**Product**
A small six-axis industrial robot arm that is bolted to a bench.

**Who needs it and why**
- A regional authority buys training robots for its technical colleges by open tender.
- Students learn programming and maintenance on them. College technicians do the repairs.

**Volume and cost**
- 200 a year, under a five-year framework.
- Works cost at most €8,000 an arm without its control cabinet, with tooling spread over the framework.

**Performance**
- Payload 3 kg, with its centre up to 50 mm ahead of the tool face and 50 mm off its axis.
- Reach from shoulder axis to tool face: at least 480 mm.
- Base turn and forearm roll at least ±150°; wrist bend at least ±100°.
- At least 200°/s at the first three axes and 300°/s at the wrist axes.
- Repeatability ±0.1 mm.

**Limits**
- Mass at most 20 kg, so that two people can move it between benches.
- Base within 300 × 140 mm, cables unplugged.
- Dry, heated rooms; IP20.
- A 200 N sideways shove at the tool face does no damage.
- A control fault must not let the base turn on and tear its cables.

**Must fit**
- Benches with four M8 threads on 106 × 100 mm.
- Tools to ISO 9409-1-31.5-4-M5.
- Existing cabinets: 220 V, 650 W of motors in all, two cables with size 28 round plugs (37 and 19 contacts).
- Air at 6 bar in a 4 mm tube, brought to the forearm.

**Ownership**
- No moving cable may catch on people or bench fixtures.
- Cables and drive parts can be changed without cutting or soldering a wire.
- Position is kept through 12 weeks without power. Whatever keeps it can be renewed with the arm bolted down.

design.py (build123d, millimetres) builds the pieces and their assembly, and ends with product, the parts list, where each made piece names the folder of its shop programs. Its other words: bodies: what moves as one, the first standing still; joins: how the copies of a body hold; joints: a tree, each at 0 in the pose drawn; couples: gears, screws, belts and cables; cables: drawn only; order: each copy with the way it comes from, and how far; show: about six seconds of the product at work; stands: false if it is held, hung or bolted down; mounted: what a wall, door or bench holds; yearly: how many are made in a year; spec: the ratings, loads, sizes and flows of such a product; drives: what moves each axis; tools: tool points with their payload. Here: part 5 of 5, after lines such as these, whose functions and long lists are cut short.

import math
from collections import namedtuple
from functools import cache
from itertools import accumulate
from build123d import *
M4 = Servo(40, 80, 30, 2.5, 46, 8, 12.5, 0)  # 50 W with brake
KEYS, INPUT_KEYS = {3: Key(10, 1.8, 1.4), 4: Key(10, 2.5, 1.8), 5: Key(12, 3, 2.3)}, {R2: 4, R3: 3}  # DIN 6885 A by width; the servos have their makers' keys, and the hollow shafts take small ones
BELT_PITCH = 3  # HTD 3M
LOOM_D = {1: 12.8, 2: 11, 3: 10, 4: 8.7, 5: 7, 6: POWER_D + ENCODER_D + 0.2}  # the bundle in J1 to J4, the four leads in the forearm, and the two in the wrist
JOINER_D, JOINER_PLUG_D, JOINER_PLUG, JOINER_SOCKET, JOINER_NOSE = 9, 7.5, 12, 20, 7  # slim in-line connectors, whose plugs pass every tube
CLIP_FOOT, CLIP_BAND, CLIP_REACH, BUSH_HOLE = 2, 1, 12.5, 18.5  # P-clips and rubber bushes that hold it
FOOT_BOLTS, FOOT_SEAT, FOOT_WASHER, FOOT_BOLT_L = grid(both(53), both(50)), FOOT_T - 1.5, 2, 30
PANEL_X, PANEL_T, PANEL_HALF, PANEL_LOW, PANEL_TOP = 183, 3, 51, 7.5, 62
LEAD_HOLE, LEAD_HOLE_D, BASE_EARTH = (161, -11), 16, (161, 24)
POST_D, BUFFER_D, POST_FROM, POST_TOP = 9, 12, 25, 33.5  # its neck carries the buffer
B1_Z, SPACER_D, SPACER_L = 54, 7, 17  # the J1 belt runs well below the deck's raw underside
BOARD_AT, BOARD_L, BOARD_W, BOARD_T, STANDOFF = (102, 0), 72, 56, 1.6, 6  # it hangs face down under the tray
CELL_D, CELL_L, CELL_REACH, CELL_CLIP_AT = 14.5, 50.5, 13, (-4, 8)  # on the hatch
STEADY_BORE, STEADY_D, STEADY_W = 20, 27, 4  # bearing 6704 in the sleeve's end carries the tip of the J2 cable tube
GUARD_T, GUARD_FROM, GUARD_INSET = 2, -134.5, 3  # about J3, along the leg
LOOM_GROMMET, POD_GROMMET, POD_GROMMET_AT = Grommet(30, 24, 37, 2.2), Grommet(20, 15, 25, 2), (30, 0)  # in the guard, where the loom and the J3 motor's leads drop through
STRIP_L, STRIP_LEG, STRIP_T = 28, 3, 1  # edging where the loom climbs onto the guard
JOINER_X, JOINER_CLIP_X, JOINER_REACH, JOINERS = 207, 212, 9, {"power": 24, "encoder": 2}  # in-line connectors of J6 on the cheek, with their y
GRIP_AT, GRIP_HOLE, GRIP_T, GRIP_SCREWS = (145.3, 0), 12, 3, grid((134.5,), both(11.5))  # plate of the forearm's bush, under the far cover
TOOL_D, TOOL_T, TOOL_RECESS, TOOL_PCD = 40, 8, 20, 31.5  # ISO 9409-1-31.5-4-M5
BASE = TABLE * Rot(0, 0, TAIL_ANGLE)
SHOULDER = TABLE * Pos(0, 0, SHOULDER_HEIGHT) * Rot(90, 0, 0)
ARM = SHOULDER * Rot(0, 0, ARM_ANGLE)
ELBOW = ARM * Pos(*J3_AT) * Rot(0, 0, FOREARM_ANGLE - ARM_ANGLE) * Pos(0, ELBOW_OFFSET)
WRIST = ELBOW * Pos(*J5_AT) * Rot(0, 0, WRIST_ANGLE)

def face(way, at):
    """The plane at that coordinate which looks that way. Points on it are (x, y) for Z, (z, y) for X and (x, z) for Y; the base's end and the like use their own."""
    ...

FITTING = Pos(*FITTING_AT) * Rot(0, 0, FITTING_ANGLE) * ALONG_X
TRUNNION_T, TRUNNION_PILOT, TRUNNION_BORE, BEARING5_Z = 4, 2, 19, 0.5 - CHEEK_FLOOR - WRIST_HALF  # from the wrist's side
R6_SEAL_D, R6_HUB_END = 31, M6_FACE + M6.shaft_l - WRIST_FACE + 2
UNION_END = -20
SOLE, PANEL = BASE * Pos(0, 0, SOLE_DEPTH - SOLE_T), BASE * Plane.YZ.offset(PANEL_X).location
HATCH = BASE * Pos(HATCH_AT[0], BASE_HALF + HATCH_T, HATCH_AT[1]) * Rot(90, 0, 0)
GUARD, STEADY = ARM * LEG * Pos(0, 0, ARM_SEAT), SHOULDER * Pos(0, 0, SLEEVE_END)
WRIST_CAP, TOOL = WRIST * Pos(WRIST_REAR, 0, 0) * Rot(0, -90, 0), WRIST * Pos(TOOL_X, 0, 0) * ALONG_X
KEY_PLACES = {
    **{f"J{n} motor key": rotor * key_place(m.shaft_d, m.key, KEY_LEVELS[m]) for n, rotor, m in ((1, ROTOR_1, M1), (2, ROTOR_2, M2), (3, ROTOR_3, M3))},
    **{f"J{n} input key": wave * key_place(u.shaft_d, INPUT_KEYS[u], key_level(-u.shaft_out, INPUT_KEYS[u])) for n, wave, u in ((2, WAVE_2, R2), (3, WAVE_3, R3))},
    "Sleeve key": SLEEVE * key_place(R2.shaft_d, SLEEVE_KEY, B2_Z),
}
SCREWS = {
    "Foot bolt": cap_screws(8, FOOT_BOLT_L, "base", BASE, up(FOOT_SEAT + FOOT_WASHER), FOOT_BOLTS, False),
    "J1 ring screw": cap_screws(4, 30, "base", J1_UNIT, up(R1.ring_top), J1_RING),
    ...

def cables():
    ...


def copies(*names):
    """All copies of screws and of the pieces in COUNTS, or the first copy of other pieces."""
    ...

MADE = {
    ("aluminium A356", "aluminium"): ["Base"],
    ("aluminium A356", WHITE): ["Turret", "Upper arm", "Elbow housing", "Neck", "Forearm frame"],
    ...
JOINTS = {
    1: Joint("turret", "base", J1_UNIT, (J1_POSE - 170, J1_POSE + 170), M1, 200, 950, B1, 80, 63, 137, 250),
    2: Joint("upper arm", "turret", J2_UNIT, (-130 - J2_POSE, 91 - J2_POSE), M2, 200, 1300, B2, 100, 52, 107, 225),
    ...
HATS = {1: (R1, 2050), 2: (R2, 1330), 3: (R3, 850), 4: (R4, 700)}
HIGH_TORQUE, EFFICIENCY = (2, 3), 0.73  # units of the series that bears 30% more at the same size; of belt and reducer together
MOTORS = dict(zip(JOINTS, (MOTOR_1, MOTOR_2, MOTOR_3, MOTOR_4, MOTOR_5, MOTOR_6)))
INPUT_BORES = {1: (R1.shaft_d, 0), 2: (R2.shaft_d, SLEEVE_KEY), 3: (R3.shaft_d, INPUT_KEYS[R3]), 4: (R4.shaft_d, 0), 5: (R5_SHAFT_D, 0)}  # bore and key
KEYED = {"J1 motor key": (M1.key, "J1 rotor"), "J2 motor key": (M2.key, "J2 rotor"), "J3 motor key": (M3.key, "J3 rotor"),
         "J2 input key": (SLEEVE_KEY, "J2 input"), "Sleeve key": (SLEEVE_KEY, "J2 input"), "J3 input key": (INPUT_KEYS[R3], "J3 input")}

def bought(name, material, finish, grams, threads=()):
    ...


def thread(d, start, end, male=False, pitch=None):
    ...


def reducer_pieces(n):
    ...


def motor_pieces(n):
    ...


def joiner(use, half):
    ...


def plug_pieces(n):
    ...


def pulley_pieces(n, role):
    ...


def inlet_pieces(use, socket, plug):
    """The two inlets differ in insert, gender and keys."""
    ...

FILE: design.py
def pieces():
    table = {name: {"folder": name.lower().replace(" ", "_"), "material": material, "finish": finish} for (material, finish), names in MADE.items() for name in names}
    table |= {name: {"bought": f"{s.standard} M{s.d}x{s.length}", "finish": "blackened steel" if s.black else "stainless steel"} for name, s in SCREWS.items()}
    for n, j in JOINTS.items():
        table |= reducer_pieces(n) | motor_pieces(n) | plug_pieces(n)
        if j.belt:
            name = f"timing belt HTD 3M, {j.belt.width} wide, endless, {j.belt.teeth * BELT_PITCH} long"
            table |= pulley_pieces(n, "input") | pulley_pieces(n, "motor") | {f"J{n} belt": bought(name, "rubber", "black rubber", 0.0065 * j.belt.teeth * j.belt.width)}
    table |= {name: bought(f"parallel key DIN6885 A {w} x {w} x {KEYS[w].length}, steel C45", "steel C45", "bright steel", 0.0072 * w * w * KEYS[w].length) for name, (w, _) in KEYED.items()}
    table |= inlet_pieces("Power", "37 pins, male, 400 V 5 A", "37 contacts, female, 400 V 5 A") | inlet_pieces("Encoder", "19 contacts, female, 400 V 5 A", "19 pins, male, 400 V 5 A")
    table |= {f"{use.title()} clip": bought(f"nylon P-clip for {JOINER_D} mm", "PA6", "white plastic", 0.8) for use in JOINERS}
    table |= {f"Base power {half}": joiner("power", half) for half in ("plug", "socket")}
    table |= {f"{link} bush": bought(f"slit rubber cable bush for a {hole} mm hole, gripping a {LOOM_D[n]:.1f} mm bundle", "rubber", "black rubber", grams)
              for link, hole, n, grams in (("Elbow", BUSH_HOLE, 3, 2), ("Forearm", GRIP_HOLE, 5, 0.7), ("Wrist", TRUNNION_BORE, 6, 3))}
    table |= {name: bought(f"rubber grommet for a {size.hole} mm hole, {size.hole} x {size.bore}, {GUARD_T} mm panel", "rubber", "black rubber", grams) | {"flexible": True}
              for name, size, grams in (("Loom grommet", LOOM_GROMMET, 4.2), ("J3 lead grommet", POD_GROMMET, 1.9))}
    steady = f"ball bearing 6704-ZZ, {STEADY_BORE} x {STEADY_D} x {STEADY_W}"
    fitting = "push-in bulkhead fitting for 4 mm tube, M8x0.75"
    inlet = "push-in bulkhead union for 4 mm tube, M12x1, 10 bar, with nut"
    return table | {
        "Standoff": {"bought": f"STANDOFF M3x{STANDOFF}"}, "Neck dowel": {"bought": "ISO2338 4x10"}, "Side plate dowel": {"bought": "ISO2338 4x12"},
        "Wrist bearing inner ring": {"bought": "BEARING 6805"}, "Wrist bearing outer ring": {"bought": "BEARING 6805"},
        "Sleeve bearing inner ring": bought("ball bearing 6806-2RS, 30 x 42 x 7", "bearing steel", "bright steel", 9), "Sleeve bearing outer ring": bought("ball bearing 6806-2RS, 30 x 42 x 7", "bearing steel", "bright steel", 17),
        "Steady bearing inner ring": bought(steady, "bearing steel", "bright steel", 2.5), "Steady bearing outer ring": bought(steady, "bearing steel", "bright steel", 3.5),
        "Edge strip": bought(f"nylon clip-on edge strip for {GUARD_T} mm sheet, cut to {STRIP_L}", "PA6", "white plastic", 0.3) | {"flexible": True},
        "Reducer O-ring": {"bought": f"ORING {R6_SEAL_D}x1"}, "Motor O-ring": {"bought": f"ORING {M4.pilot_d}x1"}, "Grease plug": bought("NBR sealing plug for a 7 mm hole", "rubber", "black rubber", 0.3),
        "Tray nut": {"bought": "ISO4032 M4"}, "Plate washer": {"bought": "ISO7089 M5"}, "Air fitting nut": {"bought": "ISO4035 M8x0.75"}, "Jack screw nut": {"bought": "ISO4035 M4"},
        "Air inlet": bought(inlet, "acetal", "black plastic", 4, [thread(12, (0, 0, PANEL_T), (0, 0, UNION_END), True, 1)]), "Air inlet nut": bought(inlet, "brass", "nickel", 2, [thread(12, (0, 0, 0), (0, 0, 4), pitch=1)]),
        "Earth terminal": bought("insulated earth lug for an M4 screw and 0.75 mm2 wire", "copper", "tin", 0.7), "Earth washer": bought("serrated lock washer DIN 6798 A 4.3", "spring steel", "zinc steel", 0.1),
        "Foot washer": bought("spring lock washer M8, DIN 7980, square section, 8.1 x 12.7 x 2", "stainless steel", "stainless steel", 1.2),
        "Stop buffer": bought(f"polyurethane rubber sleeve, 90 Shore A, {POST_D} x {BUFFER_D}", "rubber", "black rubber", 0.5),
        "Lead grommet": bought(f"rubber grommet for a {LEAD_HOLE_D} mm hole", "rubber", "black rubber", 1.3),
        "Spacer": bought(f"aluminium spacer for M4, {SPACER_D} x {SPACER_L}", "aluminium", "aluminium", 1.1),
        "Backup cell": bought("lithium thionyl chloride cell ER14505, 3.6 V 2.4 Ah, not rechargeable, with lead and plug", "steel", "blue plastic", 19),
        "Cell clip": bought(f"nylon P-clip for {CELL_D} mm", "PA6", "white plastic", 1), "Loom clip": bought(f"nylon P-clip, closed on a {LOOM_D[1]} mm bundle", "PA6", "white plastic", 1),
        "Air fitting": bought(fitting, "brass", "brass", 8, [thread(8, (0, 0, 0), (0, 0, -10), True, 0.75)]), "Air fitting collar": bought(fitting, "acetal", "white plastic", 0.3),
    }


TURRET_SPACERS, TRAY_SPACERS, CLIP_SPACER = [f"Spacer-{k}" for k in range(1, 5)], [f"Spacer-{k}" for k in range(5, 9)], "Spacer-9"

def bodies():
    links = {
        "base": [],
        "turret": copies("Turret", "Turret motor cap", "Turret belt cover", "J2 motor plate", "Bearing carrier", "Sleeve bearing outer ring", "J1 cable tube") + TURRET_SPACERS + ["Loom clip-2"],
        "upper arm": copies("Upper arm", "Arm cover", "Shoulder lid", "Shoulder cable plate", "Cable saddle", "Belt guard", "Loom grommet", "J3 lead grommet", "Edge strip", "J3 motor cover", "J2 cable tube",
                            "Steady bearing inner ring") + ["Earth terminal-2", "Earth washer-2"],
        "elbow": copies("Elbow housing", "Elbow rear cover", "Elbow side lid", "J4 motor bracket", "Elbow belt shield", "J3 cable tube", "Elbow bush"),
        "forearm": copies("Neck", "Forearm frame", "Forearm side plate", "Forearm cover", "Fork liner", "Hood", "Wrist bearing outer ring", "J4 cable tube", "Neck dowel", "Side plate dowel",
                          "Bush plate", "Forearm bush", "Power clip", "Encoder clip", *plug_pieces(6), "Air fitting", "Air fitting collar", "Air fitting nut"),
        "wrist": copies("Wrist housing", "Wrist cap", "Reducer O-ring", "Motor O-ring", "Trunnion", "Wrist bearing inner ring", "Wrist bush"),
        "flange": copies("Tool flange", "Grease plug"),
    }
    for n, j in JOINTS.items():
        *reducer, wave = reducer_pieces(n)
        body, cap, rotor = motor_pieces(n)
        links[j.on] += copies(*reducer[:len(reducer) // 2], body, cap, *(plug_pieces(n) if n < 6 else ()))
        links[j.link] += copies(*reducer[len(reducer) // 2:])
        links[f"J{n} rotor"] = copies(rotor, *(pulley_pieces(n, "motor") if j.belt else [wave]))
        if j.belt:
            links[j.on] += copies(f"J{n} belt")
            links[f"J{n} input"] = copies(wave, *pulley_pieces(n, "input"))
    links["J2 input"] += copies("Input sleeve", "Sleeve bearing inner ring", "Steady bearing outer ring")
    for name, (_, body) in KEYED.items():
        links[body] += copies(name)
    for name, s in SCREWS.items():
        links[s.body] += copies(name)
    return links


def spot(frame):
    return [round(v, 3) for v in frame.position]


def way(frame, axis="+Z"):
    return [round(v, 6) for v in Plane(frame * face(axis, 0)(0, 0).location).z_dir]


def hinges():
    for n, j in JOINTS.items():
        hinge = {"type": "hinge", "on": j.on, "at": spot(j.frame), "axis": way(j.frame)}
        yield {"name": f"J{n}", **hinge, "moves": j.link, "range": [round(v, 1) for v in j.range]}
        yield {"name": f"J{n} rotor", **hinge, "moves": f"J{n} rotor", "at": spot(MOTORS[n])}
        if j.belt:
            yield {"name": f"J{n} input", **hinge, "moves": f"J{n} input"}


def rated_torque(j, hat):
    """What the motor gives at the joint, or what the reducer bears if that is less."""
    ratio = (j.ratio + hat) * (j.belt.driven / j.belt.driver if j.belt else 1)
    return min(j.rated, math.floor(j.watts / (100 * math.pi) * ratio * EFFICIENCY))


def couples():
    for n, j in JOINTS.items():
        # A hat unit with its flexspline fixed turns with its input, at one more than its ratio; a cup unit turns against it.
        output, ratio = (f"J{n} circular spline", j.ratio + 1) if n in HATS else (f"J{n} reducer output", -j.ratio)
        yield {"follows": f"J{n} input" if j.belt else f"J{n} rotor", "drive": f"J{n}", "ratio": ratio, "between": copies(f"J{n} wave generator", output), "unit": True}
        if j.belt:
            yield {"follows": f"J{n} rotor", "drive": f"J{n} input", "between": copies(f"J{n} motor pulley", f"J{n} input pulley"), "belt": f"J{n} belt-1"}


def put(frame, axis, travel, *names):
    return {"put": [c for name in names for c in ([name] if name[0] == "@" or name[-2] == "-" else copies(name))], "from": way(frame, axis), "travel": travel}


def lifted_in(frame, lift, axis, travel, *names):
    """Brought in from the side, then lowered."""
    return {"put": list(names), "path": [[0, 0, lift], [v * travel for v in way(frame, axis)]]}


def first(*names):
    return {"put": copies(*names)}


def screw_in(name):
    return put(SCREWS[name].places[0], "+Z", SCREWS[name].length + 1, name)


def belt_on(n):
    return {"put": copies(f"J{n} belt"), "in_place": "wound"}  # the slack belt is hooked over the motor's flanged pulley, then slides onto the plain one


def key_in(name):
    return put(KEY_PLACES[name], "+Z", 4, name)


def plug_in(n):
    return put(MOTORS[n], "+X", 4, *plug_pieces(n))


def group(name, *steps):
    return {"group": name, "steps": list(steps)}


def motor_group(n, plate, *more):
    """A servo on its plate, with its pulley."""
    key = [key_in(f"J{n} motor key")] if JOINTS[n].servo.key else []
    return group(f"J{n} drive", first(plate), put(MOTORS[n], "-Z", 30, *motor_pieces(n)), screw_in(f"J{n} motor screw"), *key, put(MOTORS[n], "+Z", 20, *pulley_pieces(n, "motor")), *more)


def reducer_group(n):
    key = [key_in(f"J{n} input key")] if INPUT_BORES[n][1] else []
    return group(f"J{n} reducer", first(*reducer_pieces(n)), *key, put(JOINTS[n].frame, "-Z", 15, *pulley_pieces(n, "input")))


def joiner_on(use):
    name = f"J6 {use} socket"
    return [group(name, first(name), put(ELBOW, "+X", 20, f"{use.title()} clip")), put(ELBOW, "-Z", 20, f"@{name}")]


# Each lead is finished and tested with both its plugs, and threaded by its slim end from its motor toward the base: J2's with that motor, the others once the links stand.
ORDER = [
    first("Base"), put(BASE, "+Z", 25, "Lead grommet"), put(BASE, "+Z", 25, "Earth terminal-1"), put(BASE, "+Z", 25, "Earth washer-1"), screw_in("Base earth screw"),
    put(BASE, "+Z", 25, "Stop pin"), put(BASE, "+Z", 15, "Stop buffer"), reducer_group(1), put(BASE, "+Z", 40, "@J1 reducer"), screw_in("J1 ring screw"),
    group("tensioner", first("Tension block"), screw_in("Jack screw"), put(BASE, "+X", 14, "Jack screw nut")), put(BASE, "+Z", 100, "@tensioner"), screw_in("Tension block screw"),
    put(BASE, "+Z", 75, "J1 cable tube"), put(BASE, "+Z", 60, "Turret"), screw_in("J1 output screw"),

    group("sleeve", first("Input sleeve"), put(SHOULDER, "-Z", 30, "Sleeve bearing inner ring", "Sleeve bearing outer ring"), key_in("Sleeve key"),
          put(SHOULDER, "-Z", 6, "Steady bearing inner ring", "Steady bearing outer ring")),
    group("J2 reducer", first(*reducer_pieces(2)), key_in("J2 input key"), put(SHOULDER, "-Z", 15, "@sleeve"), *[put(place, "+Z", 7, f"Sleeve set screw-{k + 1}") for k, place in enumerate(SCREWS["Sleeve set screw"].places)]),
    put(SHOULDER, "+Z", 80, "@J2 reducer"), screw_in("J2 ring screw"),
    put(SHOULDER, "-Z", 45, "Bearing carrier"), screw_in("Carrier screw"),
    put(SHOULDER, "-Z", 15, *pulley_pieces(2, "input")), put(SHOULDER, "-Z", 20, *TURRET_SPACERS),
    motor_group(2, "J2 motor plate", belt_on(2)), put(SHOULDER, "-Z", 130, "@J2 drive"), screw_in("J2 plate screw"), plug_in(2),
    put(SHOULDER, "+Z", 60, "Turret motor cap"), screw_in("Motor cap screw"),
    motor_group(1, "J1 motor plate"), lifted_in(BASE, 42, "+X", 110, "@J1 drive"), put(BASE, "+Z", 5, "Plate washer"), screw_in("J1 plate screw"), belt_on(1),

    reducer_group(3),
    group("J3 motor", first(*motor_pieces(3)), key_in("J3 motor key")),
    group("guard", first("Belt guard"), put(ARM, "+Z", 6, "Loom grommet", "J3 lead grommet"), put(GUARD, "-X", 5, "Edge strip")),
    group("arm", first("Upper arm"), put(ARM, "-Z", 20, "@J3 reducer"), screw_in("J3 ring screw"), put(ARM, "-Z", 22, "@J3 motor"), screw_in("J3 motor screw"),
          put(ARM, "+Z", 18, *pulley_pieces(3, "motor")), belt_on(3), put(ARM, "+Z", 10, "@guard"), screw_in("Guard screw")),
    put(ARM, "+Z", 130, "@arm"), screw_in("J2 output screw"), screw_in("J2 channel screw"), put(ARM, "+Z", 160, "J2 cable tube"), put(ARM, "-Z", 55, "J3 cable tube"),

    reducer_group(4),
    group("elbow", first("Elbow housing"), put(ELBOW, "-Z", 8, "Elbow bush"), put(ELBOW, "+X", 40, "@J4 reducer"), screw_in("J4 ring screw")), put(ELBOW, "-Z", 20, "@elbow"), screw_in("J3 output screw"),
    motor_group(4, "J4 motor bracket", belt_on(4)), put(ELBOW, "-X", 90, "@J4 drive"), screw_in("Bracket screw"),
    put(ELBOW, "-X", 90, "Elbow belt shield"), screw_in("Belt shield screw"), put(ELBOW, "+X", 55, "J4 cable tube"),

    group("forearm", first("Forearm frame"), put(ELBOW, "-X", 6, "Neck dowel"), put(ELBOW, "+Z", 7, "Side plate dowel"), put(ELBOW, "-X", 10, "Neck"), screw_in("Neck screw")),
    put(ELBOW, "+X", 70, "@forearm"), screw_in("J4 output screw"),
    group("trunnion", first("Trunnion"), put(ELBOW, "-Z", 8, "Wrist bearing inner ring", "Wrist bearing outer ring")),
    group("wrist", first("Forearm side plate"), put(ELBOW, "+Z", 20, *reducer_pieces(5)), screw_in("J5 ring screw"), put(ELBOW, "-Z", 10, "Wrist housing"), screw_in("J5 output screw"),
          put(WRIST, "-X", 60, "Motor O-ring"), put(WRIST, "-X", 80, *motor_pieces(6)), screw_in("J6 motor screw"), put(WRIST, "+X", 5, "Reducer O-ring"), put(WRIST, "+X", 15, *reducer_pieces(6)), screw_in("J6 ring screw"), screw_in("Wave generator screw"),
          put(WRIST, "+X", 6, "Grease plug"), put(WRIST, "+X", 10, "Tool flange"), screw_in("Tool flange screw"), put(WRIST, "-X", 30, "Wrist cap"), screw_in("Wrist cap screw"),
          put(ELBOW, "-Z", 10, "@trunnion"), screw_in("Trunnion screw"),
          put(ELBOW, "-Z", 40, *motor_pieces(5)), screw_in("J5 motor screw"), put(ELBOW, "-Z", 30, "Fork liner"), screw_in("Liner screw"),
          put(ELBOW, "+Z", 12, *pulley_pieces(5, "input")), put(ELBOW, "+Z", 12, *pulley_pieces(5, "motor")), belt_on(5)),
    put(ELBOW, "+Z", 90, "@wrist"), screw_in("Side plate screw"), put(ELBOW, "-Z", 20, "Wrist bush"),
    put(ELBOW, "-Z", 10, "Bush plate"), screw_in("Bush plate screw"), put(ELBOW, "-Z", 8, "Forearm bush"),
    *joiner_on("power"), *joiner_on("encoder"), screw_in("Cable clip screw"), put(ELBOW, "-X", 10, "J6 power plug", "J6 encoder plug"),
    put(ELBOW, "-Z", 25, *plug_pieces(5)), plug_in(4), plug_in(3), plug_in(1),

    group("hood", first("Hood"), put(ELBOW * FITTING, "+Z", 12, "Air fitting", "Air fitting collar"), put(ELBOW * FITTING, "-Z", 8, "Air fitting nut")), put(ELBOW, "+Y", 20, "@hood"), screw_in("Hood screw"),
    put(ELBOW, "+Z", 25, "Forearm cover-1"), screw_in("Near cover screw"), put(ELBOW, "-Z", 25, "Forearm cover-2"), screw_in("Far cover screw"),
    put(ELBOW, "-X", 50, "Elbow rear cover"), screw_in("Upper elbow cover screw"), screw_in("Lower elbow cover screw"), put(ELBOW, "-Z", 10, "Elbow side lid"), screw_in("Lid screw"),
    put(ARM, "-Z", 105, "J3 motor cover"), screw_in("J3 motor cover screw"), put(ARM, "+Z", 25, "Shoulder cable plate"), screw_in("Cable plate screw"),
    put(ARM, "+Z", 20, "Cable saddle"), screw_in("Saddle screw"), put(ARM, "+Z", 20, "Earth terminal-2"), put(ARM, "+Z", 20, "Earth washer-2"), screw_in("Arm earth screw"),
    put(ARM, "+Z", 20, "Arm cover"), screw_in("Arm cover screw"), put(ARM, "+Z", 20, "Shoulder lid"), screw_in("Shoulder lid screw"),
    put(SHOULDER, "-Z", 20, "Loom clip-2"), screw_in("Turret clip screw"), put(SHOULDER, "-Z", 50, "Turret belt cover"), screw_in("Belt cover screw"),

    group("tray", first("Board tray"), put(BASE, "+Z", 10, "Standoff"), put(BASE, "-Z", 10, "Encoder board"), screw_in("Board screw"),
          put(BASE, "-Z", 10, CLIP_SPACER), put(BASE, "-Z", 10, "Loom clip-1"), screw_in("Base clip screw"), put(BASE, "+Z", 6, "Tray nut")),
    put(BASE, "-Z", 65, *TRAY_SPACERS), put(BASE, "-Z", 65, "@tray"), screw_in("Tray screw"),
    group("comb", first("Connector comb"), put(BASE, "+Z", 12, "Base power socket")), put(BASE, "-Z", 50, "@comb"), screw_in("Comb screw"), put(BASE, "-X", 10, "Base power plug"),
    group("cell", first("Backup cell"), put(BASE, "-X", 32, "Cell clip")),
    group("hatch", first("Cell hatch"), put(HATCH, "+Z", 10, "@cell"), screw_in("Cell clip screw")),
    group("panel", first("Connector plate"), put(PANEL, "+Z", 25, "Air inlet"), put(PANEL, "-Z", 22, "Air inlet nut"), put(PANEL, "+Z", 20, "Power panel socket", "Encoder panel socket"), screw_in("Socket screw")),
    put(PANEL, "+Z", 30, "@panel"), screw_in("Connector plate screw"), put(BASE, "-Z", 10, "Underside cover"), screw_in("Underside screw"),
    put(HATCH, "-Z", 25, "@hatch"), screw_in("Hatch screw"),
    *[lifted_in(BASE, lift, side, 40, *[f"{name}-{k}" for k in pair]) for name, lift in (("Foot washer", 4), ("Foot bolt", FOOT_BOLT_L + 2)) for side, pair in (("-Y", (1, 3)), ("+Y", (2, 4)))],
    *[put(PANEL, "+Z", 15, f"{use} cable plug", f"{use} plug sleeve") for use in ("Power", "Encoder")],
]

product = {
    "name": "Compact six-axis arm, 3 kg",
    "yearly": 200,
    "pieces": pieces(),
    "bodies": bodies(),
    "joins": [
        *[[standoff, "Board tray-1", "press"] for standoff in copies("Standoff")],  # self-clinching
        *[[dowel, "Forearm frame-1", "press"] for dowel in copies("Neck dowel", "Side plate dowel")],
        *[[plug, f"J{n} encoder cap-1" if "encoder" in plug else f"J{n} motor-1", "press"] for n in range(1, 6) for plug in copies(*plug_pieces(n))],  # pushed on, then held by their own screws or latch
        *[join for use in JOINERS for join in ([f"J6 {use} plug-1", f"J6 {use} socket-1", "press"], [f"J6 {use} socket-1", f"{use.title()} clip-1", "clamp"])],
        *[join for plug, socket in zip(copies("Base power plug"), copies("Base power socket")) for join in ([plug, socket, "press"], [socket, "Connector comb-1", "snap"])],
        ["Sleeve bearing inner ring-1", "Input sleeve-1", "press"], ["Wrist bearing inner ring-1", "Trunnion-1", "press"], ["Steady bearing outer ring-1", "Input sleeve-1", "press"],  # against a shoulder; the other rings float
        ["Elbow bush-1", "Elbow housing-1", "press"], ["Forearm bush-1", "Bush plate-1", "press"], ["Wrist bush-1", "Trunnion-1", "press"], ["Stop pin-1", "Base-1", "press"], ["Stop buffer-1", "Stop pin-1", "press"],
        ["Loom grommet-1", "Belt guard-1", "snap"], ["J3 lead grommet-1", "Belt guard-1", "snap"], ["Edge strip-1", "Belt guard-1", "clamp"],
        ["Lead grommet-1", "Base-1", "press"], ["Grease plug-1", "J6 reducer output-1", "press"], ["Backup cell-1", "Cell clip-1", "clamp"],
    ],
    "joints": list(hinges()),
    "couples": list(couples()),
    "drives": [{"joint": f"J{n}", "by": copies(f"J{n} motor", f"J{n} motor rotor"), "rated": rated_torque(j, n in HATS), "peak": j.peak, "speed": j.speed, "brake": n > 1} for n, j in JOINTS.items()],
    "tools": [{"on": "Tool flange-1", "at": spot(TOOL * Pos(0, 0, TOOL_T)), "payload_kg": 3}],
    # Supply, all from the cabinet, which holds the mains breaker, and whose two-channel stop circuit and door interlock cut the drives and drop the brakes:
    #   six servo drives, 220 V three-phase, each with its current limit set where the joint reaches its reducer's peak torque, and a trip after 3 s there:
    #     J1 3.9 A and J2 2.7 A (0.40 N m/A), J3 2.0 A (0.29 N m/A), J4 1.4 A, J5 and J6 1.1 A (0.23 N m/A); 1.5 A at most steadily
    #     power socket, 5 A a pin, a pigtail to each 4 A connector in the comb, then one lead to each motor's plug: 0.35 mm2 cores to J1, which stands still, and 0.2 mm2 in the loom
    #     one core to a pin: 18 phases, 10 brake cores, 6 motor earths and 2 earth wires take 36 of its 37
    #   24 V 2 A from the cabinet's brake outputs: two cores of each power lead of J2 to J6, 0.3 A a brake; J1's drive stops it by shorting its windings
    #   5 V 1 A and six RS-485 pairs from the drives' encoder inputs: encoder socket, the encoder board with its 1.1 A fuse, then one lead to each encoder
    #   3.6 V 0.3 mA from the backup cell, through the board's resistor and diode, which keep it from being shorted or charged, to each encoder's turn counter
    #   protective earth: power socket to each motor's frame, and so to the link that carries it; green wires to screws of their own on base and upper arm,
    #     the arm's through a seventh contact of J3's connector in the comb; the white lead bonds the table
    #   screens: each encoder's runs on a sixth contact from the motor's frame, through J6's in-line pair too, to the board's screen plane, which four standoffs bond to tray and base;
    #     the ribbon carries it on to the encoder socket. The cabinet's cables have theirs clamped in the plugs' metal shells. The power leads have none, and lie in the earthed body
    #   air, 6 bar: a 4 mm tube from the union in the connector plate to the fitting on the hood
    # The loom is gripped on both sides of every joint, so no plug takes twist: by clips in base and turret, the saddle on the upper arm, and bushes in elbow, forearm and wrist.
    # Its single wires twist loosely in the greased tubes of J1 to J4, with a slack turn in the base's drum and a slack loop in the elbow: 115 degrees in 200 mm at most.
    # At J5 the two leads that are left lie in a loose turn, and twist by 130 degrees in 200 mm.
    # The leads to the connector plate and the hatch are 50 mm longer than drawn and lie on the underside cover, with the tray between them and the belt
    # To change a lead, a reducer, or a belt of J1 to J4, the leads are unplugged in the base and drawn back by their slim ends; no wire is cut or unsoldered.
    # The backup cell comes out on its hatch while the robot stands bolted down and the cabinet powers the encoders.
    "cables": cables(),
    "order": ORDER,
    "show": [
        {"move": {"J1": 60, "J2": -75, "J3": -25, "J5": 45}, "seconds": 1.5},
        {"move": {"J2": -100, "J3": -35, "J5": 35, "J6": 90}, "seconds": 0.8},
        {"move": {"J2": -65, "J3": -45, "J5": 10}, "seconds": 0.7},
        {"move": {"J1": 190, "J4": 90, "J5": -60, "J6": -180}, "seconds": 1.5},
        {"move": {"J2": -95, "J3": -30, "J4": 0, "J5": 35, "J6": 0}, "seconds": 1},
        {"move": {f"J{n}": 0 for n in JOINTS}, "seconds": 1.5},
    ],
    "stands": False,
    "mounted": copies("Base", "Foot bolt"),
    "spec": {"grams": 17500, "volts": 220, "watts": sum(j.watts for j in JOINTS.values()), "ip": 20, "mates": [["Tool flange-1", f"PCD {TOOL_PCD}"]],
             "loads": [{"joint": f"J{n}", "newton_metres": j.peak} for n, j in JOINTS.items()] + [{"on": "Tool flange-1", "newtons": 200, "way": [0, 1, 0], "at": spot(TOOL * Pos(0, 0, TOOL_T))}]},
}
